**Kick-off: wind-up walking dinosaur robot kit**

A large educational-toy brand wants a kit that a child builds into a tyrannosaur robot, winds up and sets walking. The brand sells through retail chains and reopens our price every year, so every piece and every minute at the bench will be questioned. This is a cheap product. Plan for 100,000 kits a year.

What the customer needs:

- Children from five years build it without tools, and can take it apart again.
- It has no batteries. Winding it fully takes no more than 0.15 N m at the fingers.
- One winding carries it at least 0.7 m on two legs over a smooth table or hard floor, without a fall.
- Assembled, it is at most 230 mm long, 100 mm wide and 140 mm high, winder included, to stand in the chains' display trays. It weighs at most 140 g.
- It survives a child who holds the legs and turns the winder the wrong way with 0.3 N m.
- The head stays on under the 90 N pull test of EN 71-1.
- Fingers cannot reach the drive, and nothing that moves outside may hurt them (EN 71-1). A child cannot open the drive without a tool.
- It looks like a cartoon dinosaur that is half machine, with visible joints, bolts and hoses.

We are an injection moulder with hand-assembly benches. The toolroom is busy, so a mould gets a side-moving core only where nothing else will do. The benches have no gluing or welding stations.

Please come back with a layout, the working behind it and a plain verdict on each point above. If a target is at risk, say so now and not after the moulds are cut.

**Design reasoning**

**What walking and rough hands demand**

Two load cases size the toy. Walking needs enough torque to lift up to 140 g at each step. Abuse means 0.3 N m on the winder with the legs held, and 90 N on the head.

**Getting a walk from one shaft**

1. *Each leg is one rigid moulding.* Its hip rides on a crank pin, and a slot above slides on a fixed guide pin. A jointed knee would look livelier but adds pivots and pieces to each leg. Wheels in the feet would roll, not walk. Knee and ankle discs are therefore decoration.

2. *The throw is 4.2 mm, with the guide 21.5 mm above the crankshaft.* The foot lifts 8.4 mm and the leg rocks atan(4.2/21.5) = 11° each way. The pad's underside is 54.6 mm below the hip, so it sweeps 2 × (4.2 + 54.6 × sin 11°) = 29 mm. Lifting the heaviest toy allowed takes 0.14 × 9.81 × 4.2 = 5.8 mN m. With friction and rocking I estimate 14 mN m to start and 9 to keep going.

3. *The feet have inward prongs at toe and heel.* These stop 11 mm short of the centre line, so the toy cannot stand on one foot. It rocks from one to the other.

**Spending eight turns of the key**

4. *The mainspring is a bought strip, 8 × 0.22 × 810 mm.* It gives 105 mN m when wound, over eight turns, and loses 11.3 each turn. At the middle of the key's two lobes, 13 mm apart, that is 105/13 = 8 N for each finger.

5. *Gears step up 3.85 times to the crankshaft* (25/13 × 26/13).
   - Direct drive gives 8 × 2 × 29 mm = 0.46 m, which is too short.
   - A step-up of 6 leaves 105/6 × 0.76 = 13 mN m, which may not start the toy.
   - At 3.85 the cranks get 105/3.85 × 0.76 = 21 mN m. Torque stays above 9 for about five key turns, or 20 crank turns. That is 1.2 m without slip; I estimate 0.9 m with it.

6. *An escapement sets the pace.* Two finer stages step up another 14.4 times to a five-toothed wheel that knocks a rocker to and fro. A fan would need more speed and room for its blades. The rocker is 7.5 mm thick for inertia, and should hold the cranks to about 2.5 turns a second at first.

**Surviving the wrong-way turn**

7. *Strong teeth replace a slip clutch,* which would add pieces. The first two stages have module 0.8 and a 25° pressure angle. A full spring adds its 0.105 N m to the hand's 0.3, so the main wheel's 10 mm pitch radius sees 405/10 = 40 N. Over 4.1 mm of face this gives 40/(4.1 × 0.8) = 12 MPa, and about three times that at the tooth root. The same tooth counts at module 0.5 would see 65 N and some 95 MPa, well above where acetal yields.

8. *Nylon and acetal alternate down the train,* so no gear runs on its own material.

**A motor that needs no fixing**

9. *The clockwork is a closed cassette.* Case, partition and spring lid press together, and the gear pins are shut in blind bosses. Pins in the two torso shells locate it. Bearings in the shells themselves would save walls, but then every gear would have to stay in place while the torso is closed. The cassette can be wound and tried first.

10. *The cranks are two copies of one piece,* pressed on a 2.5 mm hexagon shaft. Turned end for end, the second comes out opposed. A 16 mm flange behind a hole of about 14.5 mm stops a pulled leg from drawing the crank out.

**Joints a five-year-old can close and open**

11. *Legs push straight on* over split pins with barbs. Ramps behind the barbs let them off again.

12. *Hip covers, head halves and tail shells* use round pegs that crush the flats of six-sided sockets. Each arm has two hooks. The tail snaps into its stub, and a springy tongue underneath frees it when pressed.

13. *The head closes round an 8 mm post with a 10.4 mm flange.* Friction alone would not hold 90 N. The flange bears on a rib in the head over 35 mm², so the pressure is 90/35 = 2.6 MPa. A web at each end ties the rib to the head's lower wall.

**Making**

- Torso, head, legs, covers, arms and tail: ABS, injection moulded, with walls of mostly 1.3 to 1.5 mm and about 1° of draft. Shells part on the seam. Legs are drawn sideways, and a slightly drafted sole avoids a side core.
- Snap barbs: openings beside the pins let the core reach under them.
- Key: moulded acetal. Its socket lies across the mould's opening, so this is where I ask for a side core.
- Case, partition, lid, ratchet hub, cranks, rocker, centre and third wheels: moulded acetal. Main, crank and escape wheels: moulded PA6.
- Winding arbor: cold-headed steel, zinc plated. Crankshaft: sawn from bright hexagon bar.
- Foot pads and eye stickers: die-cut from self-adhesive EPDM and PVC.
- Bought: mainspring, four 1.5 × 14 pins, five 2.2 × 9.5 tapping screws.

**Assembly and service**

1. Press the arbor into the ratchet hub.
2. Put pins and gears in the case, add the hub, and press on the partition.
3. Insert the spring, close the lid, then press in the crankshaft and both cranks.
4. Lay the motor in the right shell, add the left one and drive the screws. The child receives the torso closed.
5. The child fits legs, hip covers, arms, head, tail, stickers, pads and key.

There are no cables or hoses; the hoses on the head are moulded shapes. The pieces that the child fits are drawn to come off by hand, except the self-adhesive pads and stickers. The motor is reached through the five screws and is replaced whole.

**Check against the brief**

- Building and taking apart without tools: none of the child's steps needs one. Push and pull forces are to be worked out, then tested with children.
- No batteries: met.
- Winding torque: 0.105 N m from the spring against 0.15. Bearing friction and the pawls' drag come on top and are to be tested.
- 0.7 m on one winding: to be tested; estimate 0.9 m.
- No falls: to be tested, and the main risk. Where the soles grip well, the waddle may build up until the toy tips sideways. Its growth at 2.5 crank turns a second must be calculated first; a heavier rocker would slow the pace.
- Size: length and height met, width missed in one resting pose. Upright, with the head facing forward, it is about 200 mm long, 94 mm wide from the key to the left foot, and 126 mm high, or about 130 where the stopped cranks pitch it most. The limits are 230, 100 and 140. Stopped with the right foot fully raised, it leans about 9° toward the key and is about 103 mm wide. A key grip 7 mm deep along the stem instead of 12, with its inner edge left in place, would bring that to about 99; this is not in the model yet.
- Mass: estimated 123 g against 140; to be weighed.
- Wrong-way turn at 0.3 N m: to be tested. The gear teeth should carry it, at some 37 MPa where acetal yields at about 60, but no clutch protects pawls, cranks and legs, and the cranks' split studs are the weak spot. One stud may take 405/3.85/4.2 = 25 N; I still owe its bending stress at the split before moulds are cut.
- Head pull of 90 N: to be tested; the thin rib and its webs are the doubtful part, and need a strength sum before release. Across the seam only hand-parted pegs hold the halves, so 90 N that way may open the head. It needs a catch there, unless the buyer confirms a pull along the neck only.
- Fingers: missed at hips and knees. The covers close the guide slots, and the gap round each crank is about 0.4 mm. However, the gap between hip disc and shoulder closes from 8.9 to 0.5 mm at each turn, with 21/4.2 = 5 N at mid-stroke and more toward the end. The knee likewise closes on the forearm, from about 18 mm to under 1. The key also turns as the spring runs down. Its grip stands 14 mm clear of the shoulder and 12 mm clear of the hip cover; a stem 8 mm shorter would leave about 6 mm at the shoulder, where a small finger fits. Before release for mould-making, hips and knees must be slimmer and the arms set further forward, so that each leg stays 12 mm clear of arm and key stem through the whole turn. The key stem, 30.8 mm from the crankshaft, leaves the hip disc a radius of 30.8 - 4.2 - 2.9 - 12 = 11.7 mm instead of 16. Still to be worked out are a new place for the hip cover's pegs, which sit 11 mm out, a knee to match, and shoulders that no longer centre on the key, with new slots in the torso. None of this is in the model yet. Legs, arms and key are then to be tested against EN 71-1.
- Drive closed to the child: met; opening it takes a screwdriver.
- Half-machine look: met, with moulded joint discs, bolts and hoses.
- No gluing or welding at the benches: met; pieces are placed, pressed or screwed.
- Price: not costed; pieces, moulds and bench minutes at 100,000 kits a year are open.

design.py (build123d, millimetres) builds the pieces and their assembly, and ends with product, the parts list, where each made piece names the folder of its shop programs. Its other words: bodies: what moves as one, the first standing still; joins: how the copies of a body hold; joints: a tree, each at 0 in the pose drawn; holds_by: the pair that keeps a setting, or hand, or load; flexible: thin and springy; stops: copies that meet at the end of a range; loops: pins that close a linkage; couples: gears, screws, belts and cables; followers: pushed along until they touch; springs: their two ends; order: each copy with the way it comes from, and how far; show: about six seconds of the product at work; along: threaded on before the wire is fixed; pushed: stays until it is moved on; limbs: a latch, tab or flap that bends as part of its piece; yearly: how many are made in a year; spec: the ratings, loads, sizes and flows of such a product; drives: what moves each axis; balances: it walks, flies, swims or balances. Part 1 of 2:

FILE: design.py
"""Key-wound walking dinosaur kit: moulded shells round a clockwork motor with an escapement."""

import functools
import math

from build123d import *


# Pieces are drawn in the toy's side view: X forward from the crankshaft, Y up, Z to its right.
# Shells are drawn for the right side and mirrored. The key is on the right, so it winds anticlockwise.
# There is no supply, cable or board: the key winds a spring, whose gears turn one crankshaft for both legs.

WALL = 1.5
DRAFT, SHUT_OFF = 1.0, 3.0  # on walls, and where steel closes on steel
PLAY = 0.25  # on the diameter of moulded running fits
GRIP, CRUSH = 0.04, 0.08  # on the diameter of press fits; the larger for pegs in six-sided sockets and thin rings
PEG_D, PEG_L = 2.4, 3.5  # pegs that join half shells
POST_D, SOCKET_D = 3.4, 4.6  # the posts under pegs and round sockets

# Axes
CRANK_AT = Vector(0, 58.6)
THROW = 4.2  # the feet lift by twice this
GUIDE_RISE = 21.5  # from the crankshaft up to the guide pins
NECK_AT, NECK_LEAN = Vector(37, 81.4), 32  # the post leans forward
TAIL_AT, TAIL_RISE, TAIL_PITCH = Vector(-49.1, 57.8), 7.7, 19  # first pivot, slope, and distance to the second
STRIDE = 18

# Head. Rows of a rounded body: a point of its outline, the matching point of its flat, and how full the curve between them is
HEAD_HALF, HEAD_WALL = 17.2, 1.3  # half width over the cheeks
SKULL = [
    (56, 75.5, 56, 81.5, 0.7), (66, 74.5, 65, 80, 0.7), (78, 74, 73, 79.5, 0.6), (90, 75, 80, 79.5, 0.6), (97.5, 79.5, 83, 80.3, 0.6),
    (100.3, 86, 84, 81.5, 0.6), (101.4, 92, 83.6, 82.5, 0.62), (101.8, 98, 82.6, 83.3, 0.64), (100.5, 102.5, 81.3, 83.9, 0.64), (97, 105.2, 79.6, 84.4, 0.62),
    (91, 106.4, 76.8, 85.3, 0.6), (85, 107.1, 73.6, 87.5, 0.6), (80, 108.6, 71.3, 92.5, 0.64), (77.3, 111.6, 70.4, 99.5, 0.7), (75.2, 115.3, 69.3, 105.5, 0.72),
    (72, 118.3, 66.8, 109.7, 0.72), (66.5, 120.2, 63, 112, 0.74), (60, 121.1, 58.5, 112.7, 0.76), (53, 121.2, 53.5, 112.5, 0.76), (46, 120, 48, 111.5, 0.76),
    (39.5, 117.5, 44, 109, 0.7), (34, 113.3, 40, 106.6, 0.64), (30.3, 107.5, 37.8, 103.6, 0.6), (28.7, 100.5, 37, 100, 0.6), (29.2, 94, 37.4, 96, 0.62),
    (31.3, 89.3, 38.7, 92.5, 0.65), (34.5, 85.2, 41.3, 89.3, 0.68), (39.5, 81.2, 43.5, 85.7, 0.72), (46.5, 77, 49, 83, 0.72)]
JAW_HALF, JAW_NARROWS, JAW_FULL = 15.3, -0.12, 0.67
JAW = [
    (52.5, 79, 57, 80.5), (57, 74.2, 59, 78.3), (66, 70.7, 66.5, 75.5), (75, 67.2, 73, 73), (82.5, 65.3, 77.5, 72), (88.3, 66.5, 80, 73), (92.7, 70.4, 81, 75),
    (94.5, 76.5, 81, 77.7), (89.5, 84, 78.5, 81), (78, 89.5, 73, 84), (64, 90.5, 64, 85.3), (54.5, 86, 58, 83.3)]
UPPER_LIP = [(68, 88.6), (74, 89.8), (80, 89.1), (87, 87.3), (95, 86.3), (104, 86.6)]
LOWER_LIP = [(60, 83.6), (68, 83), (73, 81.1), (80, 76.6), (86, 73), (92, 70.6), (98, 69)]
UPPER_TEETH = [(2.6, 72, 89.6, 14.2, 0, -86), (3, 78.4, 89.3, 14.2, 0, -96), (3.2, 85.4, 87.6, 13.8, -8, -98), (3.5, 92.3, 86.5, 11.9, -25, -94)]  # size, x, y, z, turn, direction
LOWER_TEETH = [(2.7, 74.4, 80.2, 12.9, 8, 60), (2.6, 79.9, 76.7, 11.5, 14, 58), (2.4, 85, 73.5, 8.8, 32, 62)]
TOOTH_HALF, TOOTH_SUNK = 1.5, 0.8
HINGE_AT, HINGE_R, HINGE_TOP, HINGE_BOSS_R, HINGE_BOSS_TOP = Vector(55.8, 84), 11.8, 20.5, 6.8, 22.5  # make-believe jaw joint: the jaw is moulded open
CROSS_L, CROSS_W, CROSS_DEPTH = 8.8, 2.8, 0.9  # the cross in jaw and hip bosses
CROWN = [
    (53, 113.5, 52, 115.5), (63, 116, 56.5, 117), (66.4, 119.6, 58, 118.4, 0.66), (64.6, 121.7, 57.3, 119.7, 0.68), (60, 122.6, 55.5, 120.3, 0.76), (54, 123, 52.5, 120.4),
    (47.5, 122.2, 48.5, 119.6), (41, 119.7, 44.5, 117.9), (36.4, 116.8, 41.5, 115.7, 0.74), (36.3, 113, 41.5, 113.6, 0.74), (44, 111.5, 45.5, 113.5)]
CROWN_HALF, CROWN_FULL = 13, 0.85
BROW = [
    (43, 112.8, 46, 113.2), (45, 111.3, 47.3, 113), (51, 112.2, 52, 114.1), (59, 113.2, 58, 115), (66, 112.3, 62.5, 114.8), (71.5, 110.2, 65.3, 114.2),
    (74.5, 110.2, 66.3, 114.3), (74.3, 113, 65.5, 115), (69, 116.8, 62.7, 115.8), (60, 119.3, 58, 116.1), (51, 118.1, 52, 115.2), (45, 115.3, 47.3, 113.9)]
BROW_ROOT, BROW_TOP, BROW_CORE = 8, 19.2, [(50, 114.8), (59, 115.9), (68, 113.9)]
EAR_AT, EAR_FLATS, EAR_TOP = Vector(41, 101.6), 14, 20
EAR_FACE_FLATS, EAR_STEP = 11, 0.8  # a smaller hexagon stands on the ear plate
EAR_SLOT_L, EAR_SLOT_W, EAR_SLOT_PITCH = 5.6, 1.8, 3.6
NAPE = [(94, 14.2), (113, 14), (132, 13.8), (149, 13.7), (164, 13.7), (178, 13.9), (192, 14.3), (206, 15), (220, 16.2)]  # angle and reach of each rib from the ear
NAPE_R, NAPE_TOP, NAPE_FULL = 2.4, 17.9, 0.6
HOSES = [[(45.3, 96.6), (47.1, 94.2), (50, 92.3)], [(43.4, 95.3), (45.3, 92.6), (48.2, 90.4)]]
HOSE_R = 1.1
CHEEK_BAND, CHEEK_BAND_R, CHEEK_BAND_TOP = [(38, 95.5), (40.6, 89.4), (47, 84.4)], 1.7, 18  # from the nape to the jaw disc
NOSE_RIDGES = [(77, 84, 110.3), (83, 87.8, 109), (87, 91.3, 107.8)]  # from, to, top
NOSE_RIDGE_R = 9.6
NOSTRIL_AT, NOSTRIL_LEAN, NOSTRIL_TOP, NOSTRIL_SLOPE = Vector(94.6, 98), 50, 14.2, -0.5
NOSTRIL_RADII, NOSTRIL_HOLE_RADII, NOSTRIL_DEPTH = (4.8, 4.2), (2.6, 2.1), 1.8  # the hole runs straight across the head
EYE_AT, EYE_RADII, EYE_LEAN, STICKER_T = Vector(61.3, 101.2), (11.2, 8.3), 96, 0.2  # a plain sticker on a flat cheek
HEAD_PEGS = [(43, 110, 14.5), (66, 106, 14.5), (85, 97, 13), (74.5, 73.6, 12)]  # x, y, depth of the socket
NECK_D, NECK_L, NECK_COLLAR_D, NECK_FLANGE_T = 8, 10.6, 10.4, 1.3  # the post, and its flange that keeps the head on
NECK_BORE, NECK_BORE_FLOOR, NECK_FILLET = 3.6, 9, 0.8  # only its end is hollow: the root is solid and blends into the collar
NECK_ROOT_T, NECK_ROOT_L = 2.8, 28  # the wall is thicker under the post
NECK_PEG_AT, NECK_PEG_L = 6, 2.4  # a tight peg makes the post's halves bend as one
BULKHEAD_W, BULKHEAD_WEB_T = 13, 0.9  # the post's flange holds the head by this rib; a web at each end ties it to the wall and takes a pull on the head

# Torso
FLANK = 19.5  # half width
TORSO = [
    (-19.4, 54.5, -14.8, 55), (-18, 46, -13, 48), (-13.5, 39.5, -9, 43.3), (-6.5, 35.3, -3.5, 41), (1, 34.3, 2, 40.9), (9.5, 35.6, 9, 42.7), (19, 38.5, 17.5, 45.3),
    (28.5, 42, 26, 48), (37.5, 45.8, 34, 51.2), (44.5, 51, 40, 55), (49, 57.5, 43.3, 60), (50.7, 64.5, 44.3, 65), (50.2, 70.5, 43.8, 69), (46.5, 75.2, 41, 71.8),
    (40.3, 79.2, 36.5, 75), (34, 83.2, 31, 79.3), (28.5, 86.2, 26.5, 82.5), (22.5, 87.3, 21.5, 83.5), (16, 85.5, 16, 82), (9.5, 81, 10.3, 77.6), (2.5, 77.6, 3.5, 74),
    (-5.2, 75.5, -3.7, 72), (-12.8, 72.3, -10.2, 69.2), (-17.5, 64.7, -13.8, 62.3)]
TORSO_FULL = 0.84
PLATES = [  # belly, back and tail plates: line, half width
    ([(48.3, 55.3), (49.8, 60), (50.6, 65.3)], 8.5), ([(39.3, 47.1), (43.2, 49.8), (46.5, 53.4)], 9), ([(26.5, 41.4), (32, 43.6), (37.3, 45.9)], 8.5),
    ([(21.3, 87.1), (15, 84.8), (9.8, 80.9)], 7), ([(-10.7, 73.2), (-14.3, 70.3), (-16.7, 66.1)], 6), ([(-27.8, 62.6), (-32, 62.8), (-36.3, 63)], 4.5)]
PLATE_RISE = 1.7
GUIDE_AT = CRANK_AT + Vector(0, GUIDE_RISE)
BARREL_AT, BARREL = GUIDE_AT - Vector(0, 1.3), [(6, 7), (5.4, 12), (4.8, FLANK + 0.2)]  # across the back: radius and end of each step
GUIDE_D, GUIDE_SPLIT, GUIDE_NOSE = 4.4, 1.5, 1.7  # a split pin, whose two ears snap through the leg's slot
GUIDE_ROOT, GUIDE_RELEASE = FLANK - 0.4, 45  # the floor of its split; the ears let go over a ramp at this angle
BARREL_WALL, BARREL_FLOOR = 1.05, FLANK - 2.2  # its thick end takes the guide pin's load
CRANK_D, CRANK_GAP, CRANK_BEVEL = 13.6, 0.4, 0.6
KEY_HOLE_D = 6.6
SCREWS = [(44.8, 71.6), (21, 79.7), (-10.4, 69), (9, 43), (-41, 52.2)]
SCREW_TIES = [20, 85, 130, -75, None]  # the way from each boss to its wall
SCREW_DIMPLES = {0: 13, 4: 13}  # floors of the recesses that show on the key's side
SCREW_D, SCREW_L, SCREW_HEAD_D, SCREW_HEAD_H, SCREW_PILOT = 2.2, 9.5, 4.2, 1.8, 1.75  # ISO 7049 ST2.2
SCREW_SEAT, BOSS_D, BOSS_SPIGOT, WELL_D = 2.4, 4.4, 0.8, 4.6

# Tail: sizes at the first pivot, and what they lose in a millimetre toward the tip
TAIL_HALF, TAIL_TOP, TAIL_DEPTH = 13.5, 6.1, 15
TAIL_TAPERS = (0.14, 0.072, 0.165)
STUB_END, STUB_ROOT = 3.5, -20  # the stub is part of the torso
STUB_FLARE = [(-27, 17.2, 8.3, 18.9), (-31, 18.3, 10.4, 18.2), (-48, 17.6, 11, 15)]  # rows where it swells into the torso
SEGMENTS = [(0, 3.8, 22.5), (TAIL_PITCH, 25.5, 47.8)]  # pivot, front, rear
TAIL_VEE, SWAY, TIP_SWAY = 6, 10.3, 18.1  # a segment swings until it meets a corner of the piece ahead
PIVOT_D, TONGUE_W, TONGUE_T = 3.4, 5.6, 1.3
TONGUE_GAP, PIVOT_RAMP = 0.2, 35  # the first pivot's pins run along grooves in the stub and snap into its holes
PIVOT_BITES = {1: 0.8, -1: 0.6}  # above and below
LEAF_ROOT, LEAF_W, LEAF_SLIT = 15, 6.6, 1  # two slits make the lower tongue a leaf that gives for both pins; pressed in, it frees the tail
SEAM_BEVEL = 0.4  # the shells meet in a vee
TAIL_PEGS = [[(11.5, -7.1, 7.8), (11.5, 7.1, 7.8)], [(33, 0, 7), (41.5, 0, 5.6)]]  # back, across, depth of the socket

# Leg, from the hip's centre and the leg's inner face
LEG_IN = FLANK + 0.5
HIP_R, HIP_T, HIP_HUB_T, HIP_RIM = 16, 4.5, 5.8, 1.3
TAB_Y, TAB_R, TAB_FLARE = 20.9, 8.5, 9  # the tab above the hip
SLOT_FROM, SLOT_TO, SLOT_RIM_T, SLOT_RIM_W = 7, 28.2, 4.4, 1.3  # the guide slot
STUD_D, STUD_SPLIT, STUD_NOSE = 4, 1.2, 2  # the crank's split snap stud
STUD_ROOT, STUD_CORE_D, STUD_RELEASE = FLANK + 0.7, 1.7, 55  # its unsplit root carries the leg; the barbs let go over a ramp at this angle
BARB, BARB_W, SPLIT_FLARE = 0.45, 2.2, 4  # on stud and guide pin; the split flares, so that the prongs bend evenly
GUIDE_CATCH, STUD_CATCH = LEG_IN + SLOT_RIM_T + 0.3, LEG_IN + HIP_HUB_T + 0.15
GUIDE_CREST, STUD_CREST = (catch + BARB / math.tan(math.radians(ramp)) for catch, ramp in ((GUIDE_CATCH, GUIDE_RELEASE), (STUD_CATCH, STUD_RELEASE)))
COVER_PEG_X, COVER_PEG_D, COVER_PEG_L = 11, 2.6, 2.8
GROOVE_ANGLE, GROOVE_R, GROOVE_DEPTH = 22, 2, 1.2  # two grooves across hip and cover
THIGH = [(14.3, 0.5), (0, -10), (-1, -14.3), (14, -21), (22.5, -15)]  # a pyramid from this outline up to its ridge
THIGH_RIDGE, THIGH_TOP = [(13, -8), (10, -10), (9.5, -13), (16, -17.5), (18.5, -15)], 6.4
KNEE_AT, KNEE_R, KNEE_TOP, KNEE_BOSS_R, KNEE_BOSS_TOP = Vector(19.6, -19.8), 8.8, 7.5, 5.1, 9.3
ANKLE_AT, ANKLE_R, ANKLE_TOP, ANKLE_FACE_R = Vector(4, -35.2), 8.8, 8.3, 6.3
SHIN_W, SHIN_TOP = 9.4, 6.2
LEG_WALL, SOLE, SOLE_DRAFT = 1.3, -52.2, 0.6  # the sole has draft and needs no side core
INSTEP, INSTEP_TOP, INSTEP_FLARE = [(-16.9, -54), (-11.8, -40.6), (-5.8, -38.8), (32.5, -37.5), (39, -41.2), (44.3, -54)], 11.8, 0.05
TOES = [  # root, crest of the arc, tip, inner end, outer end
    ((36, -43.3), (47.5, -46.4), 53.7, -8.8, 7.5), ((29, -43.5), (42.5, -46.2), 49, 0, 17.6), ((-9, -43.2), (-21, -45.8), -28.9, -8.8, 8)]
PRONGS_FROM, PRONGS_TO = -18.5, 43.5
POD = [  # the bulge on the outer side of the foot
    (12, -60, 12, -57.5), (30, -60, 26, -57.5), (39.3, -56, 30.5, -55), (39.2, -50, 30.7, -50), (36, -44, 29.3, -45.8), (30, -41, 26.3, -43.2), (21, -40.1, 20, -42.7),
    (11, -40.8, 12, -43.2), (2, -42.7, 4.7, -44.6), (-6, -46.7, -0.3, -48), (-11.3, -53, -2.8, -53), (-8, -59, -1, -57)]
POD_ROOT, POD_TOP, POD_FLARE = 8, 19.8, 0.1
PAD_X, PAD_Z, PAD_W, PAD_T, PAD_R, PAD_SEAT_W, PAD_SEAT_T = 11.5, 6.7, 11, 2, 0.5, 13.4, 0.4

# Hip cover, from its seam
DOME_AT, DOME_R = Vector(6.97, -1.8), 9.2
MOAT_R, MOAT_W, MOAT_FLOOR, COVER_BOSS_TOP = 7.2, 1.3, 3.4, 9.2
COVER_TAB_T, COVER_WALL = 3.8, 1.3
SCOOP_Y, SCOOP_R = 14.2, 3.5
STRUT_FROM, STRUT_R, STRUT_RIBS, STRUT_PITCH = 11.4, 2.1, 7, 1.2
NUT_X, NUT_Y, NUT_FLATS, NUT_T = 3.5, 20.8, 2.1, 0.9

# Arm, from the shoulder's centre and the arm's inner face
ARM_IN, ARM_WALL = FLANK + 0.1, 1.3
SHOULDER_R, SHOULDER_TOP, CAP_R, CAP_TOP, CAP_ANGLE, ARM_HOLE_D = 9.2, 5.8, 10, 7.3, 25, 8.4
SHOULDER_EDGE = 3  # below its domed cap the shoulder is a flat disc
ELBOW_AT, ELBOW_R, HOSE_CORE_R, HOSE_AXIS, HOSE_RIB_R, HOSE_RIB_PITCH = Vector(13.8, -4), 10.2, 3.3, 2, 1.15, 2.05  # the forearm is a ribbed hose
WRIST_AT, WRIST_R, WRIST_TOP, WRIST_BOSS_R, WRIST_BOSS_TOP = Vector(24.2, -14.2), 6.3, 6.8, 2.6, 8.6
CLAWS, CLAW_R, CLAW_TOP = [[(27, -11.5), (32, -6.7), (37.5, -5.4)], [(28, -13.8), (34.5, -14.4), (38.9, -17.6)]], 2.9, 5
HOOK_W, HOOK_T, HOOK_L, HOOK_BARB, HOOK_NOSE, HOOK_RELEASE = 5.6, 1, 6.2, 0.6, 1.6, 57
HOOK_CREST = HOOK_L + HOOK_BARB / math.tan(math.radians(HOOK_RELEASE))
HOOKS = [(-1, CAP_R), (1, SHOULDER_R)]  # side and reach of the two hooks

# Key, along its stem from the socket's mouth
KEY_D, KEY_GRIP_AT, KEY_SPAN, KEY_LOBE_R, KEY_T, KEY_RIM, KEY_WEB = 5.8, 35, 25, 6, 4, 1.7, 1.6  # the grip turns 12 clear of shoulder and hip cover, for fingers
KEY_ANGLE = 120  # on the arbor
KEY_SOCKET_L, KEY_CORE_D, KEY_CORE_L, KEY_PLAY = 7, 2.6, 28, 0.08  # the socket slides onto the arbor
KEY_RIB_R, KEY_RIB_L = 0.4, 2  # two short ribs in it pinch the arbor: the key goes on and off with about 15 N

# Clockwork motor, greased at every journal: it steps up 3.85 from the spring to the cranks, and 14.4 more to the escape wheel
DRIVE_MODULE, DRIVE_ANGLE, DRIVE_ROOT_R = 0.8, 25, 0.2  # spring to crankshaft: these teeth bear a foot that is forced, or a key turned the wrong way
MODULE, PRESSURE_ANGLE, SHIFT = 0.5, 20, 0.4  # crankshaft to escape wheel
BACKLASH = 0.2  # in modules
TOOTH_HEIGHTS = {0: (1, 1.25), SHIFT: (1.25, 1.05), -SHIFT: (0.85, 1.45)}  # addendum and dedendum by shift: long teeth outlast the bearings' play
MAIN_Z, CENTRE_PINION_Z, CENTRE_Z, CRANK_PINION_Z = 25, 13, 26, 13  # teeth, spring to crankshaft
CRANK_Z, THIRD_PINION_Z, THIRD_Z, ESCAPE_PINION_Z = 36, 10, 32, 8  # teeth, crankshaft to escape wheel
TRAIN_ANGLE, THIRD_ANGLE, ESCAPE_ANGLE = 11, 215, 196  # lines of centres
CENTRE_AT = CRANK_AT + Vector(DRIVE_MODULE * (CENTRE_Z + CRANK_PINION_Z) / 2, 0).rotate(Axis.Z, TRAIN_ANGLE)
ARBOR_AT = CENTRE_AT + Vector(DRIVE_MODULE * (MAIN_Z + CENTRE_PINION_Z) / 2, 0).rotate(Axis.Z, TRAIN_ANGLE)
THIRD_AT = CRANK_AT + Vector(MODULE * (CRANK_Z + THIRD_PINION_Z) / 2, 0).rotate(Axis.Z, THIRD_ANGLE)
ESCAPE_AT = THIRD_AT + Vector(MODULE * (THIRD_Z + ESCAPE_PINION_Z) / 2, 0).rotate(Axis.Z, ESCAPE_ANGLE)
STAR_TEETH, STAR_R, STAR_ROOT_R, STAR_LAND = 5, 5, 2.8, 0.4  # the escape wheel
ROCKER_REACH, PALLET_R, PALLET_W, PALLET_ANGLE = 7.6, 5, 1.1, 54  # it works with the pallets 0.3 off either way
ROCKER_BOW_R, ROCKER_BOW_W, ROCKER_T = 6.8, 1.6, 7.5  # its inertia sets the pace: the cranks turn some 2.5 times a second at first
ROCKER_SWING, ROCKER_RANGE = 9, 14.8  # each way: as it runs, and at most
ROCKER_AT = ESCAPE_AT - Vector(ROCKER_REACH, 0)
CASE_BACK, CASE_WALL, CASE_SEAM, FLOAT = -11.4, 1.3, 0.2, 0.2  # FLOAT is the end play at each face
CASE_EDGE = 1.3  # rounded, to clear the corners of the stub
CASE_FLOOR, CASE_FRONT = CASE_BACK + CASE_WALL, CASE_SEAM + CASE_WALL
LOW, HIGH = CASE_FLOOR + FLOAT, CASE_SEAM - FLOAT
LEVEL_1, LEVEL_2, LEVEL_GAP = -8.2, -4.7, 0.5  # tops of the two lower gear levels
FACE, CRANK_FACE, CENTRE_WEB, GEAR_RIM = 2, 1.6, 1.8, 1.3
ROCKER_LOW = LEVEL_2 - (FACE + ROCKER_T) / 2
CHAMBERS = [(ARBOR_AT, 11.3), (CENTRE_AT, 11.7), (CRANK_AT, 9.85), (THIRD_AT, 8.9), (ESCAPE_AT - Vector(3, 0), 7.75)]
PILLARS, PILLAR_D, PILLAR_SPIGOT_D, PILLAR_HOLE_D = [(25.4, 50.3), (3.3, 71.5), (0.5, 45.5)], 6, 4.1, 2.2  # they join case and partition, and sit on the shells' pins
REAR_PILLAR = ROCKER_AT - Vector(5.4, 0)
AXLE_D, AXLE_L, AXLE_PLAY, HUB_D = 1.5, 14, 0.15, 3.6  # ISO 2338 pins
AXLE_FROM, AXLE_CAP = -12.1, 1  # each is shut in between two blind bosses
GATE_HUB_D, GATE_RELIEF = 5.4, 0.4  # a wide hub carries each gear's gate, which runs over a groove
ARBOR_FLATS, ARBOR_L, ARBOR_HEAD_D, ARBOR_HEAD_T, ARBOR_CHAMFER = 3, 30.5, 4.8, 1.2, 0.6  # its head is shut in behind the ratchet hub
ARBOR_FLOOR = CASE_BACK - ARBOR_HEAD_T - FLOAT
HEX_SEAT, SHAFT_FLATS, SHAFT_L, JOURNAL_D, JOURNAL_PLAY = 7, 2.5, 36, 5.1, 0.2
CRANK_HUB_D, CRANK_RIB_L = 5.2, 7.6  # the rib across the hub takes the end thrust
CRANK_T, CRANK_FLANGE_D = 2.8, 16  # the flange lies behind the flank, so a pull on the leg cannot draw the crank off
SLEEVE_D, CORE_D, PAWL_LOW = 5.6, 7, -2.6  # the ratchet hub
RATCHET_TEETH, RATCHET_R, RATCHET_DEPTH, RATCHET_RAKE = 12, 7.4, 0.6, 3.5
PAWLS, PAWL_T, PAWL_TIP, PAWL_ROOT = 2, 0.8, -30, Vector(4.3, 4.4)
PAWL_BEND, PAWL_SWING = Vector(4.3, 2.8), 7.5
SPRING_T, SPRING_W, SPRING_TURNS = 0.22, 8, 17  # 810 long: 8 turns of the key, 105 N mm when wound and 11.3 less each turn
SPRING_HOOK, SPRING_FOLD, SPRING_SLOT, SPRING_ANGLE = 0.8, 2.5, 1, 10  # its inner tab, its outer hook, and their slots
CUP_R, CUP_TOP, LID_PLUG, LID_T = 11.3, 10.7, 0.8, 0.9  # the spring's chamber


def polar(reach, angle):
    return Vector(reach, 0).rotate(Axis.Z, angle)


def lean(length, angle=DRAFT):
    """What a drafted face gains over that length."""
    return length * math.tan(math.radians(angle))


def spans(points, steps):
    """The cubic spans of a smooth closed curve through points, four poles each."""
    count = len(points)
    chords = [(points[(i + 1) % count] - p) / h for i, (p, h) in enumerate(zip(points, steps))]
    ways = list(chords)
    for i in list(range(count)) * 12:
        before, after = steps[i - 1], steps[i]
        ways[i] = ((chords[i - 1] * 3 - ways[i - 1]) * after + (chords[i] * 3 - ways[(i + 1) % count]) * before) / (2 * (before + after))
    return [[p, p + w * (h / 3), q - v * (h / 3), q] for p, q, w, v, h in zip(points, points[1:] + points[:1], ways, ways[1:] + ways[:1], steps)]


def pillow(rows, low, high, full=0.7, wall=0.0, rise=0.0):
    """A rounded body: its outline (anticlockwise) at Z = low curves in to a flat at Z = high, which slopes by rise along X. With wall: the room inside it."""
    rims, flats = [Vector(r[:2]) for r in rows], [Vector(r[2:4]) for r in rows]
    sides = [b - a for a, b in zip(rims, rims[1:] + rims[:1])]
    middle = sum(f.X for f in flats) / len(flats)
    meridians = []
    for i, (rim, flat) in enumerate(zip(rims, flats)):
        inward = (sides[i].normalized() + sides[i - 1].normalized()).normalized().rotate(Axis.Z, 90)
        k = rows[i][4] if len(rows[i]) > 4 else full
        rim, flat = rim + inward * wall, flat + inward * max(0, wall - 0.5 * (flat - rim).length)
        foot, top = low - bool(wall), high - wall + rise * (flat.X - middle)
        meridians.append([rim + Vector(0, 0, foot), rim + inward * lean(k * (top - foot), 1.5 * DRAFT) + Vector(0, 0, foot + k * (top - foot)),
                          flat + (rim - flat) * k + Vector(0, 0, top - 0.02 * (top - foot)), flat + Vector(0, 0, top)])
    levels = [spans(list(level), [side.length ** 0.7 for side in sides]) for level in zip(*meridians)]
    caps = [Face(Wire([Edge.make_bezier(*span) for span in levels[k]])) for k in (0, -1)]
    return Solid(Shell(caps + [Face.make_bezier_surface(list(patch)) for patch in zip(*levels)])).fix()


def oblong(path, radius, end_run, side_run):
    """Rows for a pillow with round ends that lies along path; its flat stands in by end_run and side_run."""
    line = Edge.make_spline([Vector(p) for p in path])
    ends = [(line.length - radius * (1 - math.cos(math.radians(a))), math.sin(math.radians(a))) for a in (-90, -45, 0, 45, 90)]
    half = [(line.length / 2, -1), *ends]
    rows = []
    for along, side in half + [(line.length - s, -t) for s, t in half]:
        inner = end_run + along * (1 - 2 * end_run / line.length)
        spots = [line @ (u := min(max(s / line.length, 0), 1)) + (line % u).rotate(Axis.Z, 90) * side * r for s, r in ((along, radius), (inner, radius - side_run))]
        rows.append((spots[0].X, spots[0].Y, spots[1].X, spots[1].Y))
    return rows


def slab(outline, low, high, edge=0.0, rise=0.0, taper=DRAFT, sharp=0):
    """A drafted prism on a sketch from Z = low to high, its top sloping by rise along X and rounded by edge; the lowest so many edges stay sharp."""
    face = outline.face()
    top = Plane((face.center().X, 0, high), z_dir=(-rise, 0, 1))
    with BuildPart() as prism:
        extrude(face.moved(Pos(0, 0, low)), amount=high - low + abs(rise) * face.bounding_box().size.X, dir=(0, 0, 1))
        draft(prism.faces().filter_by(Plane.XY, reverse=True), Plane.XY.offset(low), taper)
        if rise:
            split(bisect_by=top, keep=Keep.BOTTOM)
        if edge:
            fillet(prism.faces().sort_by(Axis.Z)[-1].edges().sort_by(Axis.Y)[sharp:], edge)
    return prism.part


def turned(profile, axis=Axis.Z, plane=Plane.XZ, arc=360):
    """A body of revolution; a third number rounds that corner of the profile."""
    with BuildPart() as body:
        with BuildSketch(plane):
            add(polygon(profile))
        revolve(axis=axis, revolution_arc=arc)
    return body.part


def polygon(corners):
    """A face through corners; a third number rounds that corner."""
    points, path, edges = [Vector(c[:2]) for c in corners], [], []
    for i, (point, corner) in enumerate(zip(points, corners)):
        before, after = (points[i - 1] - point).normalized(), (points[(i + 1) % len(points)] - point).normalized()
        half, radius = math.radians(before.get_angle(after) / 2), corner[2] if len(corner) > 2 else 0
        path.append([point + before * (radius / math.tan(half)), point + after * (radius / math.tan(half))])
        if radius:
            edges.append(Edge.make_three_point_arc(path[-1][0], point + (before + after).normalized() * (radius / math.sin(half) - radius), path[-1][1]))
    edges += [Edge.make_line(a[1], b[0]) for a, b in zip(path, path[1:] + path[:1])]
    face = Face(Wire(edges))
    return face if face.normal_at().Z > 0 else -face


def post(at, d, start, end, taper=0.8 * DRAFT):
    """A round post along Z that is d across at its end and grows toward its start."""
    return Solid.make_cone(d / 2 + lean(abs(end - start), taper), d / 2, abs(end - start), Plane((*tuple(at)[:2], start), z_dir=(0, 0, end - start)))


def pin(at, d, start, end, lead=0.3):
    """A parallel pin along Z with a lead-in at its end."""
    way = math.copysign(lead, end - start)
    return turned([(0, start), (d / 2, start), (d / 2, end - way), (d / 2 - lead, end), (0, end)]).moved(Pos(*tuple(at)[:2]))


def bore(at, d, mouth, floor, lead=0.3, taper=0.0):
    """A hole along Z with a lead-in at its mouth."""
    way, depth = math.copysign(1, floor - mouth), abs(floor - mouth)
    profile = [(0, -lead), (d / 2 + 2 * lead, -lead), (d / 2, lead), (d / 2 - lean(depth, taper), depth), (0, depth)]
    return turned([(r, mouth + way * z) for r, z in profile]).moved(Pos(*tuple(at)[:2]))


def six_sided(at, levels):
    """A loft through hexagons, each given as its Z and its width across flats."""
    with BuildPart() as body:
        for z, flats in levels:
            with BuildSketch(Plane((*tuple(at)[:2], z))):
                RegularPolygon(flats / 2, 6, major_radius=False)
        loft(ruled=True)
    return body.part


def socket(at, peg_d, mouth, floor):
    """A six-sided socket whose flats a round peg crushes; beyond the peg it has draft."""
    way, flats, beyond = math.copysign(1, floor - mouth), peg_d - CRUSH, abs(floor - mouth) - PEG_L
    levels = [(mouth, flats + 0.3), (mouth + way * 0.3, flats), *[(mouth + way * PEG_L, flats)] * (beyond > 0), (floor, flats - 2 * lean(max(beyond, 0), 0.7 * DRAFT))]
    return six_sided(at, levels)


def hex_bore(flats, mouth, floor):
    """A press seat for hexagon bar; a lead-in, and in a deep hole a drafted length, come before it."""
    way, approach = math.copysign(1, floor - mouth), max(abs(floor - mouth) - HEX_SEAT, 0.5)
    return six_sided((0, 0), [(mouth, flats + max(2 * lean(approach, 0.7 * DRAFT), 0.25)), (mouth + way * approach, flats - GRIP), (floor, flats - GRIP)])


def rib(a, b, thickness, root, tip, taper=0.6 * DRAFT):
    """A drafted wall from a to b that stands on Z = root and is that thick at Z = tip."""
    a, b, grow = Vector(a), Vector(b), 2 * lean(abs(root - tip), taper)
    planes = [Plane((a + b) / 2 + Vector(0, 0, z), x_dir=b - a, z_dir=(0, 0, 1)) for z in (root, tip)]
    return Solid.make_loft([Wire.make_rect((b - a).length + more, thickness + more, plane) for plane, more in zip(planes, (grow, 0))], ruled=True)


def window(at, length, width, stem, catch, root):
    """The way along Z by which the core reaches the underside of a catch, on both sides of the solid that is its stem."""
    with BuildPart() as blades:
        with BuildSketch(Plane.XY.offset(catch)):
            with Locations(at):
                SlotOverall(length + 0.1, width + 0.1)
        extrude(amount=root - catch, taper=-SHUT_OFF)
        add(stem, mode=Mode.SUBTRACT)
    return blades.part


def barbed_pin(at, d, catch, crest, tip):
    """A pin on the flank with two barbs along X, which have a ramp to go in and one to come out."""
    reach = d / 2 + BARB
    with BuildPart() as stud:
        add(turned([(0, catch), (d / 2, catch), (reach + 0.1, crest + (crest - catch) * 0.1 / BARB), (d / 2 - 0.45, tip), (0, tip)]))
        with BuildSketch(Plane.XY.offset(catch)):
            SlotOverall(2 * reach, BARB_W)
        extrude(amount=tip - catch, mode=Mode.INTERSECT)
        add(pin((0, 0), d, FLANK, tip, 0.4))
    return stud.part.moved(Pos(at))


def prong_gap(at, d, width, root, tip):
    """The split between the prongs of a snap pin: round at its root, and wider toward the tip."""
    half = width / 2 + lean(tip + 1 - root, SPLIT_FLARE)
    with BuildPart() as gap:
        with BuildSketch(Plane.XZ):
            add(polygon([(-half, tip + 1), (-width / 2, root, 0.4 * width), (width / 2, root, 0.4 * width), (half, tip + 1)]))
        extrude(amount=d / 2 + 0.2, both=True)
    return gap.part.moved(Pos(at))


def cross(at, top):
    """The recess of a make-believe cross-head screw."""
    with BuildPart() as recess:
        with BuildSketch(Plane.XY.offset(top - CROSS_DEPTH)) as arms:
            with Locations(at):
                for angle in (45, -45):
                    SlotOverall(CROSS_L, CROSS_W, rotation=angle)
            fillet(arms.vertices().sort_by_distance(at)[:4], 0.5)
        extrude(amount=2 * CROSS_DEPTH)
    return recess.part


def other_hand(part):
    return part.mirror(Plane.XY)


NECK = Plane(NECK_AT, x_dir=polar(1, -NECK_LEAN), z_dir=polar(1, 90 - NECK_LEAN))


def past_lip(lip, corners, shift, forward, up):
    """All that lies beyond a lip, closed through corners. For draft it leans forward and up (1) or the other way (-1) along Z."""
    slope = lean(1, 0.8 * DRAFT)
    with BuildPart() as beyond:
        with BuildSketch(Plane((0, shift, -1))):
            with BuildLine():
                Spline(*lip)
                Polyline(lip[-1], *corners, lip[0])
            make_face()
        extrude(amount=HINGE_BOSS_TOP, dir=(forward * slope, up * slope, 1))
    return beyond.part


def tooth_place(x, y, z, turn, points):
    return Location((x, y, z), points - 90) * Rot(0, turn, 0) * Rot(-90, 0, 0)


def tooth(size, *place):
    """A blunt, flattened cone whose base is sunk in the lip."""
    ring = [polar(1, 30 + 60 * k) for k in range(6)]
    rows = [(p.X * 0.9 * size, p.Y * TOOTH_HALF, p.X * 0.5, p.Y * 0.3) for p in ring]
    return pillow(rows, -TOOTH_SUNK, size, 0.45).moved(tooth_place(*place))


def ear_outline(flats, corner):
    with BuildSketch() as ear:
        with Locations(EAR_AT):
            RegularPolygon(flats / 2, 6, major_radius=False, rotation=30)
        fillet(ear.vertices(), corner)
    return ear.sketch


@functools.cache
def head_skin():
    """The right half of the head as one solid."""
    skull = pillow(SKULL, -0.5, HEAD_HALF) - past_lip(UPPER_LIP, [(104, 68), (58, 68), (62, 80), (68, 82.3)], 0, 1, -1)
    jaw = pillow(JAW, -0.5, JAW_HALF, JAW_FULL, rise=JAW_NARROWS) - past_lip(LOWER_LIP, [(98, 95), (60, 95)], 0, 1, 1)
    with BuildPart() as skin:
        add(skull)
        add(jaw)
        add(turned([(0, -0.5), (HINGE_R, -0.5), (HINGE_R - lean(HINGE_TOP), HINGE_TOP, 2.6), (HINGE_BOSS_R + 1.3, HINGE_TOP, 0.4), (HINGE_BOSS_R + 1.2, HINGE_TOP - 2.2),
                    (HINGE_BOSS_R + 0.1, HINGE_TOP - 2.2), (HINGE_BOSS_R, HINGE_BOSS_TOP, 2), (0, HINGE_BOSS_TOP)]).moved(Pos(HINGE_AT)))
        add(cross(HINGE_AT, HINGE_BOSS_TOP), mode=Mode.SUBTRACT)
        add(pillow(CROWN, -0.5, CROWN_HALF, CROWN_FULL))
        add(pillow(BROW, BROW_ROOT, BROW_TOP, 0.72, rise=0.02))
        for angle, reach in NAPE:
            add(pillow(oblong([EAR_AT + polar(0.5, angle), EAR_AT + polar(reach, angle)], NAPE_R, 6.3, NAPE_R - 0.4), -0.5, NAPE_TOP, NAPE_FULL))
        add(pillow(oblong(CHEEK_BAND, CHEEK_BAND_R, 2, CHEEK_BAND_R - 0.4), HEAD_HALF - 1.1, CHEEK_BAND_TOP))
        add(slab(ear_outline(EAR_FLATS, 2.4), HEAD_HALF - 4, EAR_TOP - EAR_STEP, 1.1))
        add(slab(ear_outline(EAR_FACE_FLATS, 1), EAR_TOP - EAR_STEP - 0.2, EAR_TOP, 0.5))
        with BuildSketch(Plane.XY.offset(EAR_TOP)):
            with Locations(EAR_AT), GridLocations(EAR_SLOT_PITCH, 0, 2, 1):
                RectangleRounded(EAR_SLOT_W, EAR_SLOT_L, 0.7)
        extrude(amount=-0.6, mode=Mode.SUBTRACT)
        for hose in HOSES:
            path = Edge.make_three_point_arc(*(Vector(x, y, HEAD_HALF - 0.1) for x, y in hose))
            add(Solid.sweep(Wire.make_circle(HOSE_R, Plane(path @ 0, z_dir=path % 0)), path))
        for start, end, top in NOSE_RIDGES:
            ridge = turned([(start - 0.6, 0), (end + 0.6, 0), (end - 0.1, NOSE_RIDGE_R, 0.9), (start + 0.1, NOSE_RIDGE_R - 0.1)], Axis.X, Plane.XY, 150)
            add(ridge.moved(Pos(0, top - NOSE_RIDGE_R) * Rot(-20, 0, 0)))
        add(pillow(oblong([NOSTRIL_AT - polar(NOSTRIL_RADII[0], NOSTRIL_LEAN), NOSTRIL_AT + polar(NOSTRIL_RADII[0], NOSTRIL_LEAN)], NOSTRIL_RADII[1], 1.3, 1.1), 3, NOSTRIL_TOP, 0.9, rise=NOSTRIL_SLOPE))
        with BuildSketch(Plane(NOSTRIL_AT + Vector(0, 0, NOSTRIL_TOP - NOSTRIL_DEPTH), x_dir=(1, 0, NOSTRIL_SLOPE), z_dir=(-NOSTRIL_SLOPE, 0, 1))):
            Ellipse(*NOSTRIL_HOLE_RADII, rotation=NOSTRIL_LEAN)
        extrude(amount=NOSTRIL_DEPTH + 1, dir=(0, 0, 1), mode=Mode.SUBTRACT)
        add([tooth(*t) for t in UPPER_TEETH + LOWER_TEETH])
        add(NECK * turned([(0, 0.6), (NECK_COLLAR_D / 2, 0.6), (NECK_COLLAR_D / 2 + 0.4, 2.4), (0, 2.4)]))
        split(bisect_by=Plane.XY)
    return skin.part


@functools.cache
def head_room():
    skull = pillow(SKULL, -0.5, HEAD_HALF, wall=HEAD_WALL) - past_lip([(66.8, 88.3), *UPPER_LIP[1:]], [(104, 66), (57, 66), (61, 80), (66.8, 82)], HEAD_WALL - 0.1, -1, 1)
    jaw = pillow(JAW, -0.5, JAW_HALF, JAW_FULL, HEAD_WALL, JAW_NARROWS) - past_lip(LOWER_LIP, [(98, 95), (60, 95)], 0.1 - HEAD_WALL, -1, -1)
    inner, floor = HINGE_R - HEAD_WALL - 0.1, HINGE_TOP - 2.2 - HEAD_WALL
    with BuildPart() as room:
        add(skull)
        add(jaw)
        add(turned([(0, -1), (inner, -1), (inner - lean(floor), floor), (HINGE_BOSS_R - HEAD_WALL, floor), (HINGE_BOSS_R - 2, HINGE_BOSS_TOP - 2.2), (0, HINGE_BOSS_TOP - 2.2)]).moved(Pos(HINGE_AT)))
        add(pillow(CROWN, -0.7, CROWN_HALF, CROWN_FULL, HEAD_WALL + 0.1))
        add(post(EAR_AT, EAR_FLATS - 5, HEAD_HALF - 3, EAR_TOP - 2, 10))
        add(pillow(oblong(BROW_CORE, 1.7, 3, 1.1), BROW_ROOT - 2, BROW_TOP - 1.7, 0.85))
    return room.part


def head_half(socketed):
    bulkhead = NECK_AT + NECK.z_dir * (NECK_L - 0.9)
    webs = [NECK.x_dir * (side * (BULKHEAD_W - BULKHEAD_WEB_T) / 2) for side in (1, -1)]
    with BuildPart() as room:
        add(head_room())
        add([post(at, SOCKET_D if socketed else POST_D, EAR_TOP, 0) for at in HEAD_PEGS], mode=Mode.SUBTRACT)
        add(rib(bulkhead - NECK.x_dir * (BULKHEAD_W / 2), bulkhead + NECK.x_dir * (BULKHEAD_W / 2), 1.2, HEAD_HALF + 1, 0), mode=Mode.SUBTRACT)
        add([rib(NECK_AT + web, bulkhead + web, BULKHEAD_WEB_T, HEAD_HALF + 1, 0) for web in webs], mode=Mode.SUBTRACT)
    with BuildPart() as half:
        add(head_skin())
        add(room.part, mode=Mode.SUBTRACT)
        add(NECK * bore((0, 0), NECK_D - CRUSH, 0.6, NECK_L, NECK_FILLET - 0.3), mode=Mode.SUBTRACT)
        if socketed:
            add([socket(at, PEG_D, 0, at[2]) for at in HEAD_PEGS], mode=Mode.SUBTRACT)
        else:
            add([pin(at, PEG_D, 0, -PEG_L) for at in HEAD_PEGS])
    return half.part


def make_right_head():
    return head_half(socketed=False)


def make_left_head():
    return other_hand(head_half(socketed=True))


def eye_outline(side):
    """An eye as seen from its printed face, notched for the jaw disc; side: 1 right, -1 left."""
    with BuildSketch() as eye:
        with Locations((side * EYE_AT.X, EYE_AT.Y)):
            Ellipse(*EYE_RADII, rotation=side * EYE_LEAN)
        with Locations((side * HINGE_AT.X, HINGE_AT.Y)):
            Circle(HINGE_R, mode=Mode.SUBTRACT)
    return eye.sketch


def sticker(side):
    """Its adhesive face is at Z = 0."""
    with BuildPart() as film:
        with BuildSketch():
            add(eye_outline(side))
        extrude(amount=STICKER_T)
    return film.part


def make_eye_sticker():
    return sticker(1)


def make_left_eye_sticker():
    return sticker(-1)


TAIL = Plane(TAIL_AT, x_dir=polar(1, -TAIL_RISE), z_dir=(0, 0, 1))
STUB_FACE = Plane(TAIL_AT - TAIL.x_dir * STUB_END, z_dir=Vector(0, 0, lean(1, SHUT_OFF)) - TAIL.x_dir)


def tail_row(back):
    """Half width, height and depth of the tail so far behind its first pivot."""
    return (back, *(size - taper * back for size, taper in zip((TAIL_HALF, TAIL_TOP, TAIL_DEPTH), TAIL_TAPERS)))


def tail_body(rows, wall=0.0):
    """A loft through eight-sided sections with round corners."""
    sections = []
    for back, half, top, depth in rows:
        side = [(0.53 * half - 0.4 * wall, top - wall - lean(half, 1), 1.5), (half - wall - 0.05, 0.9 - 0.4 * wall), (half - wall, 0),
                (0.96 * half - wall, -0.52 * depth + 0.2 * wall, 0.5 * depth - wall), (0.5 * half - 0.4 * wall, -depth + wall + lean(half, 1), 0.4 * depth - wall)]
        outline = polygon([(0, top - wall), *side, (0, wall - depth), *((-c[0], *c[1:]) for c in side[::-1])])
        sections.append(Plane((-back, 0, 0), x_dir=(0, 0, 1), z_dir=(-1, 0, 0)) * outline.wire())
    return Solid.make_loft(sections, ruled=True)


def upright(back, across=0.0):
    """A frame in the tail whose Z is the tail's Y."""
    return Plane((-back, 0, across), x_dir=(1, 0, 0), z_dir=(0, 1, 0))


def pivot_grooves():
    """Level ways for the tail's pins, from the stub's mouth to its holes."""
    _, _, top, depth = tail_row(PIVOT_D / 2)
    with BuildPart() as grooves:
        with BuildSketch(Plane.XY.offset(-0.5)):
            with Locations((0, (top - depth) / 2)):
                Rectangle(STUB_END + 0.5, top + depth - 2 * WALL + 0.1, align=(Align.MAX, Align.CENTER))
        extrude(amount=PIVOT_D / 2 + PLAY + 0.5, taper=DRAFT)
    return grooves.part


def barrel(wall=0.0):
    """The stepped barrel across the back that carries the guide pins."""
    profile, start = [(0, -1)], -1
    for radius, end in BARREL:
        profile += [(radius - wall + lean(end - start, 1.5 * DRAFT), start), (radius - wall, end - wall, 0.5)]
        start = end - wall
    return turned(profile + [(0, start)]).moved(Pos(BARREL_AT))


@functools.cache
def torso_skin():
    with BuildPart() as skin:
        add(pillow(TORSO, -0.5, FLANK, TORSO_FULL))
        add(TAIL * tail_body([tail_row(STUB_END + 1), tail_row(STUB_ROOT), *STUB_FLARE]))
        add([pillow(oblong(line, PLATE_RISE, 2.2, 0.9), -0.5, half, 0.85) for line, half in PLATES])
        add(barrel())
        add(rib(BARREL_AT - Vector(0, 2), BARREL_AT - Vector(0, 7), 6.6, -0.5, FLANK - 0.7, 5))
        add(NECK * turned([(0, -2), (NECK_COLLAR_D / 2, -2), (NECK_COLLAR_D / 2, 0.3), (NECK_D / 2, 0.4, NECK_FILLET), (NECK_D / 2, NECK_L), (NECK_COLLAR_D / 2, NECK_L + 0.1),
                           (NECK_COLLAR_D / 2, NECK_L + NECK_FLANGE_T, 0.4), (0, NECK_L + NECK_FLANGE_T + 0.3)]))
        split(bisect_by=Plane.XY)
        split(bisect_by=STUB_FACE, keep=Keep.BOTTOM)
    return skin.part


@functools.cache
def torso_room():
    with BuildPart() as room:
        add(pillow(TORSO, -0.5, FLANK, TORSO_FULL, WALL))
        add(TAIL * tail_body([tail_row(STUB_END + 1), tail_row(STUB_ROOT), *STUB_FLARE], WALL))
        add(TAIL * pivot_grooves())
        add(barrel(BARREL_WALL))
        add(rib(BARREL_AT - Vector(0, 1), BARREL_AT - Vector(0, 8), 4.2, -1, BARREL_FLOOR, 5))
        add(post(BARREL_AT, 2 * BARREL[-1][0], FLANK, BARREL_FLOOR), mode=Mode.SUBTRACT)
        add(rib(*(NECK_AT + NECK.x_dir * (side * NECK_ROOT_L / 2) - NECK.z_dir * (NECK_ROOT_T - 1) for side in (1, -1)), 2, FLANK, -1), mode=Mode.SUBTRACT)
    return room.part


def hook_slots():
    """Middle of each arm slot, and of the wall behind it that the hook catches under."""
    return [(ARBOR_AT + Vector(side * (reach - 0.75), 0), ARBOR_AT + Vector(side * (reach + 0.75), 0)) for side, reach in HOOKS]


def guide_windows(stem_d):
    """The ways by which the core reaches under the guide pin's ears."""
    return window(GUIDE_AT, GUIDE_D + 1.4, BARB_W, pin(GUIDE_AT, stem_d, 0, GUIDE_CATCH + GUIDE_NOSE), GUIDE_CREST, BARREL_FLOOR - 0.05)

def torso_half(keyed):
    """keyed: the half with the key hole, which the screws bite into."""
    seat, neck_peg = CASE_FRONT if keyed else -CASE_BACK, NECK_AT + NECK.z_dir * NECK_PEG_AT
    guide_tip = GUIDE_CATCH + GUIDE_NOSE
    with BuildPart() as room:
        add(torso_room())
        add([post(at, BOSS_D if keyed else WELL_D + 2, FLANK, 0) for at in SCREWS], mode=Mode.SUBTRACT)
        add([rib(Vector(at) + polar(1.2, way), Vector(at) + polar(9, way), 1.6 if keyed else 2.6, FLANK, 1) for at, way in zip(SCREWS, SCREW_TIES) if way], mode=Mode.SUBTRACT)
        add([post(at, POST_D, FLANK, seat + 0.05) for at in PILLARS], mode=Mode.SUBTRACT)
        add([rib(at - Vector(0, HOOK_W / 2 + 0.4), at + Vector(0, HOOK_W / 2 + 0.4), 1.1, FLANK - 0.5, ARM_IN - HOOK_L) for _, at in hook_slots()], mode=Mode.SUBTRACT)
        if keyed:
            add([post(SCREWS[i], WELL_D + 1.4, FLANK, floor - 1) for i, floor in SCREW_DIMPLES.items()], mode=Mode.SUBTRACT)
            add(post(ARBOR_AT, KEY_HOLE_D + 2.4, FLANK, CUP_TOP + LID_T + 0.1, 1.5 * DRAFT), mode=Mode.SUBTRACT)
    with BuildPart() as half:
        add(torso_skin())
        add(room.part, mode=Mode.SUBTRACT)
        add([post(at, PILLAR_HOLE_D - 0.4, seat + 0.5, seat - 2.5, 2 * DRAFT) for at in PILLARS])
        add(NECK * turned([(0, -4), (NECK_BORE / 2, -4), (NECK_BORE / 2, -1.2), (0, 0)]), mode=Mode.SUBTRACT)
        add(NECK * post((0, 0), NECK_BORE, NECK_L + 2 * NECK_FLANGE_T, NECK_BORE_FLOOR), mode=Mode.SUBTRACT)
        add(TAIL * (upright(0) * Solid.make_cylinder((PIVOT_D + PLAY) / 2, 30, Plane.XY.offset(-20))), mode=Mode.SUBTRACT)
        with BuildSketch(Plane.XY.offset(FLANK - WALL - 0.2)):
            with Locations(*(at for at, _ in hook_slots())):
                Rectangle(1.8, HOOK_W + 0.3)
        extrude(amount=WALL + 0.5, mode=Mode.SUBTRACT)
        add(post(CRANK_AT, CRANK_D + 2 * CRANK_GAP, FLANK - WALL - 0.2, FLANK + 1, 2 * DRAFT), mode=Mode.SUBTRACT)
        add(post(CRANK_AT, CRANK_D + 2 * CRANK_GAP, FLANK + 0.1, FLANK - CRANK_BEVEL, 45), mode=Mode.SUBTRACT)
        add(guide_windows(GUIDE_D), mode=Mode.SUBTRACT)
        add(barbed_pin(GUIDE_AT, GUIDE_D, GUIDE_CATCH, GUIDE_CREST, guide_tip))
        add(prong_gap(GUIDE_AT, GUIDE_D, GUIDE_SPLIT, GUIDE_ROOT, guide_tip), mode=Mode.SUBTRACT)
        if keyed:
            add([post(at, BOSS_D - 0.2, 0, -BOSS_SPIGOT, 3 * DRAFT) for at in SCREWS])
            add([bore(at, SCREW_PILOT + 0.1, -BOSS_SPIGOT, FLANK - 3, 0.2, 0.7 * DRAFT) for at in SCREWS], mode=Mode.SUBTRACT)
            add([post(SCREWS[i], WELL_D - 0.6, FLANK + 1, floor, DRAFT) for i, floor in SCREW_DIMPLES.items()], mode=Mode.SUBTRACT)
            add(post(ARBOR_AT, KEY_HOLE_D, FLANK + 1, CUP_TOP, DRAFT), mode=Mode.SUBTRACT)
            add(pin(neck_peg, PEG_D, 0, -NECK_PEG_L))
        else:
            add([post(at, WELL_D, FLANK + 1, SCREW_SEAT, DRAFT * 0.6) for at in SCREWS], mode=Mode.SUBTRACT)
            add([post(at, BOSS_D - 0.05, 0, BOSS_SPIGOT, 3 * DRAFT) for at in SCREWS], mode=Mode.SUBTRACT)
            add([post(at, SCREW_D + 0.3, 0, SCREW_SEAT, 2 * DRAFT) for at in SCREWS], mode=Mode.SUBTRACT)
            add(socket(neck_peg, PEG_D, 0, NECK_PEG_L + 0.2), mode=Mode.SUBTRACT)
    return half.part


def make_right_torso():
    return torso_half(keyed=True)


def make_left_torso():
    return other_hand(torso_half(keyed=False))


def tongue_level(segment, way):
    """Height of a tongue's outer face, just inside the wall of the piece ahead; way: 1 above, -1 below."""
    front = SEGMENTS[segment][1]
    return tail_row(front)[2 if way > 0 else 3] - WALL - TONGUE_GAP


def tail_ends(segment, way):
    """The end faces of a tail shell, on which the mould shuts; the first segment's front is a vee, to let it sway."""
    _, front, rear = SEGMENTS[segment]
    fronts = [Plane((-front, 0, 0), z_dir=(1, way * lean(1, SHUT_OFF), lean(1, vee))) for vee in ((0,) if segment else (TAIL_VEE, -TAIL_VEE))]
    return [*fronts, Plane((-rear, 0, 0), z_dir=(-1, way * lean(1, SHUT_OFF), 0))]


def pivot_pin(segment, way):
    """The pin on a tongue. The tip's is shut in by the shells ahead; the first segment's has a ramp, to snap into the stub."""
    pivot, level, size = SEGMENTS[segment][0], tongue_level(segment, way), 2 if way > 0 else 3
    end = tail_row(pivot)[size] - 0.2 if segment else tail_row(PIVOT_D / 2)[size] - WALL + PIVOT_BITES[way]
    with BuildPart() as stud:
        add(pin((0, 0), PIVOT_D, way * (level - 0.1), way * end, 0.4 if segment else 0.1))
        if not segment:
            split(bisect_by=Plane((PIVOT_D / 2, 0, way * (level - 0.05)), z_dir=(lean(1, PIVOT_RAMP), 0, way)), keep=Keep.BOTTOM)
    return upright(pivot) * stud.part


def seam_vee(segment, side):
    """The groove along the seam of a tail segment, on one side."""
    _, front, rear = SEGMENTS[segment]
    ends = [tail_row(back)[:2] for back in (front - 1, rear + 1)]
    return Solid.make_loft([Wire.make_polygon([(-back, y * SEAM_BEVEL, side * (half + z * SEAM_BEVEL)) for y, z in ((0, -1), (2, 1), (-2, 1))]) for back, half in ends], ruled=True)


def tail_shell(segment, way):
    """Upper (way 1) or lower (-1) shell of a tail segment."""
    pivot, front, rear = SEGMENTS[segment]
    level = tongue_level(segment, way)
    with BuildPart() as room:
        add(tail_body([tail_row(front - 1), tail_row(rear + 1)], WALL))
        if segment:
            split(bisect_by=tail_ends(segment, way)[-1].offset(-WALL), keep=Keep.BOTTOM)
        add([upright(*at) * post((0, 0), POST_D if way > 0 else SOCKET_D, way * TAIL_DEPTH, 0) for *at, _ in TAIL_PEGS[segment]], mode=Mode.SUBTRACT)
        with BuildSketch(upright(front + 1.7).offset(way * (level - TONGUE_T))):
            Rectangle(3.4, TONGUE_W)
        extrude(amount=way * 3, mode=Mode.SUBTRACT)
    with BuildPart() as shell:
        add(tail_body([tail_row(front), tail_row(rear)]))
        add(room.part, mode=Mode.SUBTRACT)
        split(bisect_by=upright(0), keep=Keep.TOP if way > 0 else Keep.BOTTOM)
        for end in tail_ends(segment, way):
            split(bisect_by=end, keep=Keep.BOTTOM)
        add([seam_vee(segment, side) for side in (1, -1)], mode=Mode.SUBTRACT)
        with BuildSketch(upright(pivot).offset(way * (level - TONGUE_T))):
            Circle(TONGUE_W / 2)
            Rectangle(front - pivot + 1, TONGUE_W, align=(Align.MAX, Align.CENTER))
        extrude(amount=way * TONGUE_T)
        add(pivot_pin(segment, way))
        for *at, depth in TAIL_PEGS[segment]:
            if way > 0:
                add(upright(*at) * pin((0, 0), PEG_D, 0, -PEG_L))
            else:
                add(upright(*at) * socket((0, 0), PEG_D, 0, -depth), mode=Mode.SUBTRACT)
        if not segment and way < 0:
            with BuildSketch(upright(LEAF_ROOT / 2)):
                with GridLocations(0, LEAF_W + LEAF_SLIT, 1, 2):
                    SlotOverall(LEAF_ROOT, LEAF_SLIT)
            extrude(amount=-TAIL_DEPTH, mode=Mode.SUBTRACT)
        if not segment:
            add(upright(TAIL_PITCH) * Solid.make_cylinder((PIVOT_D + PLAY) / 2, 30, Plane.XY.offset(-20)), mode=Mode.SUBTRACT)
    return shell.part


def make_upper_tail():
    return tail_shell(0, 1)


def make_lower_tail():
    return tail_shell(0, -1)


def make_upper_tail_tip():
    return tail_shell(1, 1)


def make_lower_tail_tip():
    return tail_shell(1, -1)


def inset(outline, by):
    with BuildSketch() as smaller:
        add(outline)
        if by:
            offset(amount=-by, kind=Kind.INTERSECTION)
    return smaller.sketch


def tab_outline(root=6):
    """The tab above the hip that holds the guide slot."""
    with BuildSketch() as tab:
        with BuildLine():
            right, left = Vector(0, TAB_Y) + polar(TAB_R, TAB_FLARE), Vector(0, TAB_Y) + polar(TAB_R, 180 - TAB_FLARE)
            half = right.X + lean(right.Y - root, TAB_FLARE)
            Polyline(left, (-half, root), (half, root), right)
            ThreePointArc(right, (0, TAB_Y + TAB_R), left)
        make_face()
    return tab.sketch


def slot_outline(more=0.0):
    with BuildSketch() as slot:
        with Locations((0, (SLOT_FROM + SLOT_TO) / 2)):
            SlotOverall(SLOT_TO - SLOT_FROM + 2 * more, GUIDE_D + PLAY + 2 * more, rotation=90)
    return slot.sketch


def above_sole(lift=0.0):
    return Plane((0, SOLE + lift, 0), z_dir=(0, 1, -lean(1, SOLE_DRAFT)))


def foot(wall=0.0):
    """Instep, toes, heel and side pod; with wall, the room inside them."""
    below, under = INSTEP[0][1], bool(wall)
    with BuildSketch() as instep:
        with BuildLine():
            Polyline(INSTEP[-1], *INSTEP[:4])
            ThreePointArc(*INSTEP[3:])
        make_face()
    toes = []
    for root, crest, tip, inner, outer in TOES:
        with BuildSketch() as toe:
            with BuildLine():
                Polyline((tip, below), (root[0], below), root)
                ThreePointArc(root, crest, (tip, below))
            make_face()
        toes.append(slab(inset(toe.sketch, wall), inner - under, outer - wall, 2.2 - wall, taper=SOLE_DRAFT, sharp=2))
    with BuildPart() as body:
        add(slab(inset(instep.sketch, wall), -under, INSTEP_TOP - wall, 1.8 - wall, INSTEP_FLARE, sharp=1))
        add(toes)
        add(pillow(POD, POD_ROOT, POD_TOP, 0.78, wall, POD_FLARE))
        split(bisect_by=above_sole(wall))
    return body.part


def ankle_outline(radius):
    with BuildSketch() as outline:
        with BuildLine():
            Polyline(*(ANKLE_AT + Vector(p) for p in ((-radius, 0), (-radius, -6), (radius, -6), (radius, 0))))
            CenterArc(ANKLE_AT, radius, 0, 180)
        make_face()
    return outline.sketch


def shank(wall=0.0):
    """Thigh, knee, shin and ankle; with wall, the room inside them."""
    under = bool(wall)
    with BuildSketch() as shin:
        with Locations((KNEE_AT + ANKLE_AT) / 2):
            Rectangle((KNEE_AT - ANKLE_AT).length, SHIN_W - 2 * wall, rotation=45)
    with BuildPart() as body:
        with BuildSketch(Plane.XY.offset(-under)):
            add(inset(polygon(THIGH), 0.7 * wall))
        with BuildSketch(Plane.XY.offset(THIGH_TOP - wall)):
            add(inset(polygon(THIGH_RIDGE), 0.6 * wall))
        loft(ruled=True)
        add(post((0, 0), 2 * (HIP_R + 0.2 + 0.8 * wall), THIGH_TOP + 1, -2 if wall else HIP_T), mode=Mode.SUBTRACT)
        if wall:
            knee = [(0, -1), (KNEE_R - wall, -1), (KNEE_R - wall - 0.15, KNEE_TOP - 2, 0.6), (KNEE_BOSS_R - wall, KNEE_TOP - 2), (KNEE_BOSS_R - wall - 0.1, KNEE_BOSS_TOP - wall, 0.6), (0, KNEE_BOSS_TOP - wall)]
        else:
            knee = [(0, 0), (KNEE_R, 0), (KNEE_R - lean(KNEE_TOP), KNEE_TOP, 1.6), (KNEE_BOSS_R + 1.2, KNEE_TOP), (KNEE_BOSS_R + 0.9, KNEE_TOP - 0.7), (KNEE_BOSS_R + 0.05, KNEE_TOP - 0.7),
                    (KNEE_BOSS_R, KNEE_BOSS_TOP, 1.5), (0, KNEE_BOSS_TOP)]
        add(turned(knee).moved(Pos(KNEE_AT)))
        add(slab(shin.sketch, -under, SHIN_TOP - wall, 2.6 - wall))
        add(slab(ankle_outline(ANKLE_R - wall), -under, ANKLE_TOP - wall, 1.8 - wall, sharp=1))
        if wall:
            add(post(ANKLE_AT, 2 * (ANKLE_FACE_R - wall), ANKLE_TOP - wall - 1, ANKLE_TOP + 0.7 - wall, 10))
        else:
            add(slab(ankle_outline(ANKLE_FACE_R), ANKLE_TOP - 1, ANKLE_TOP + 0.7, 0.5, sharp=1))
    return body.part
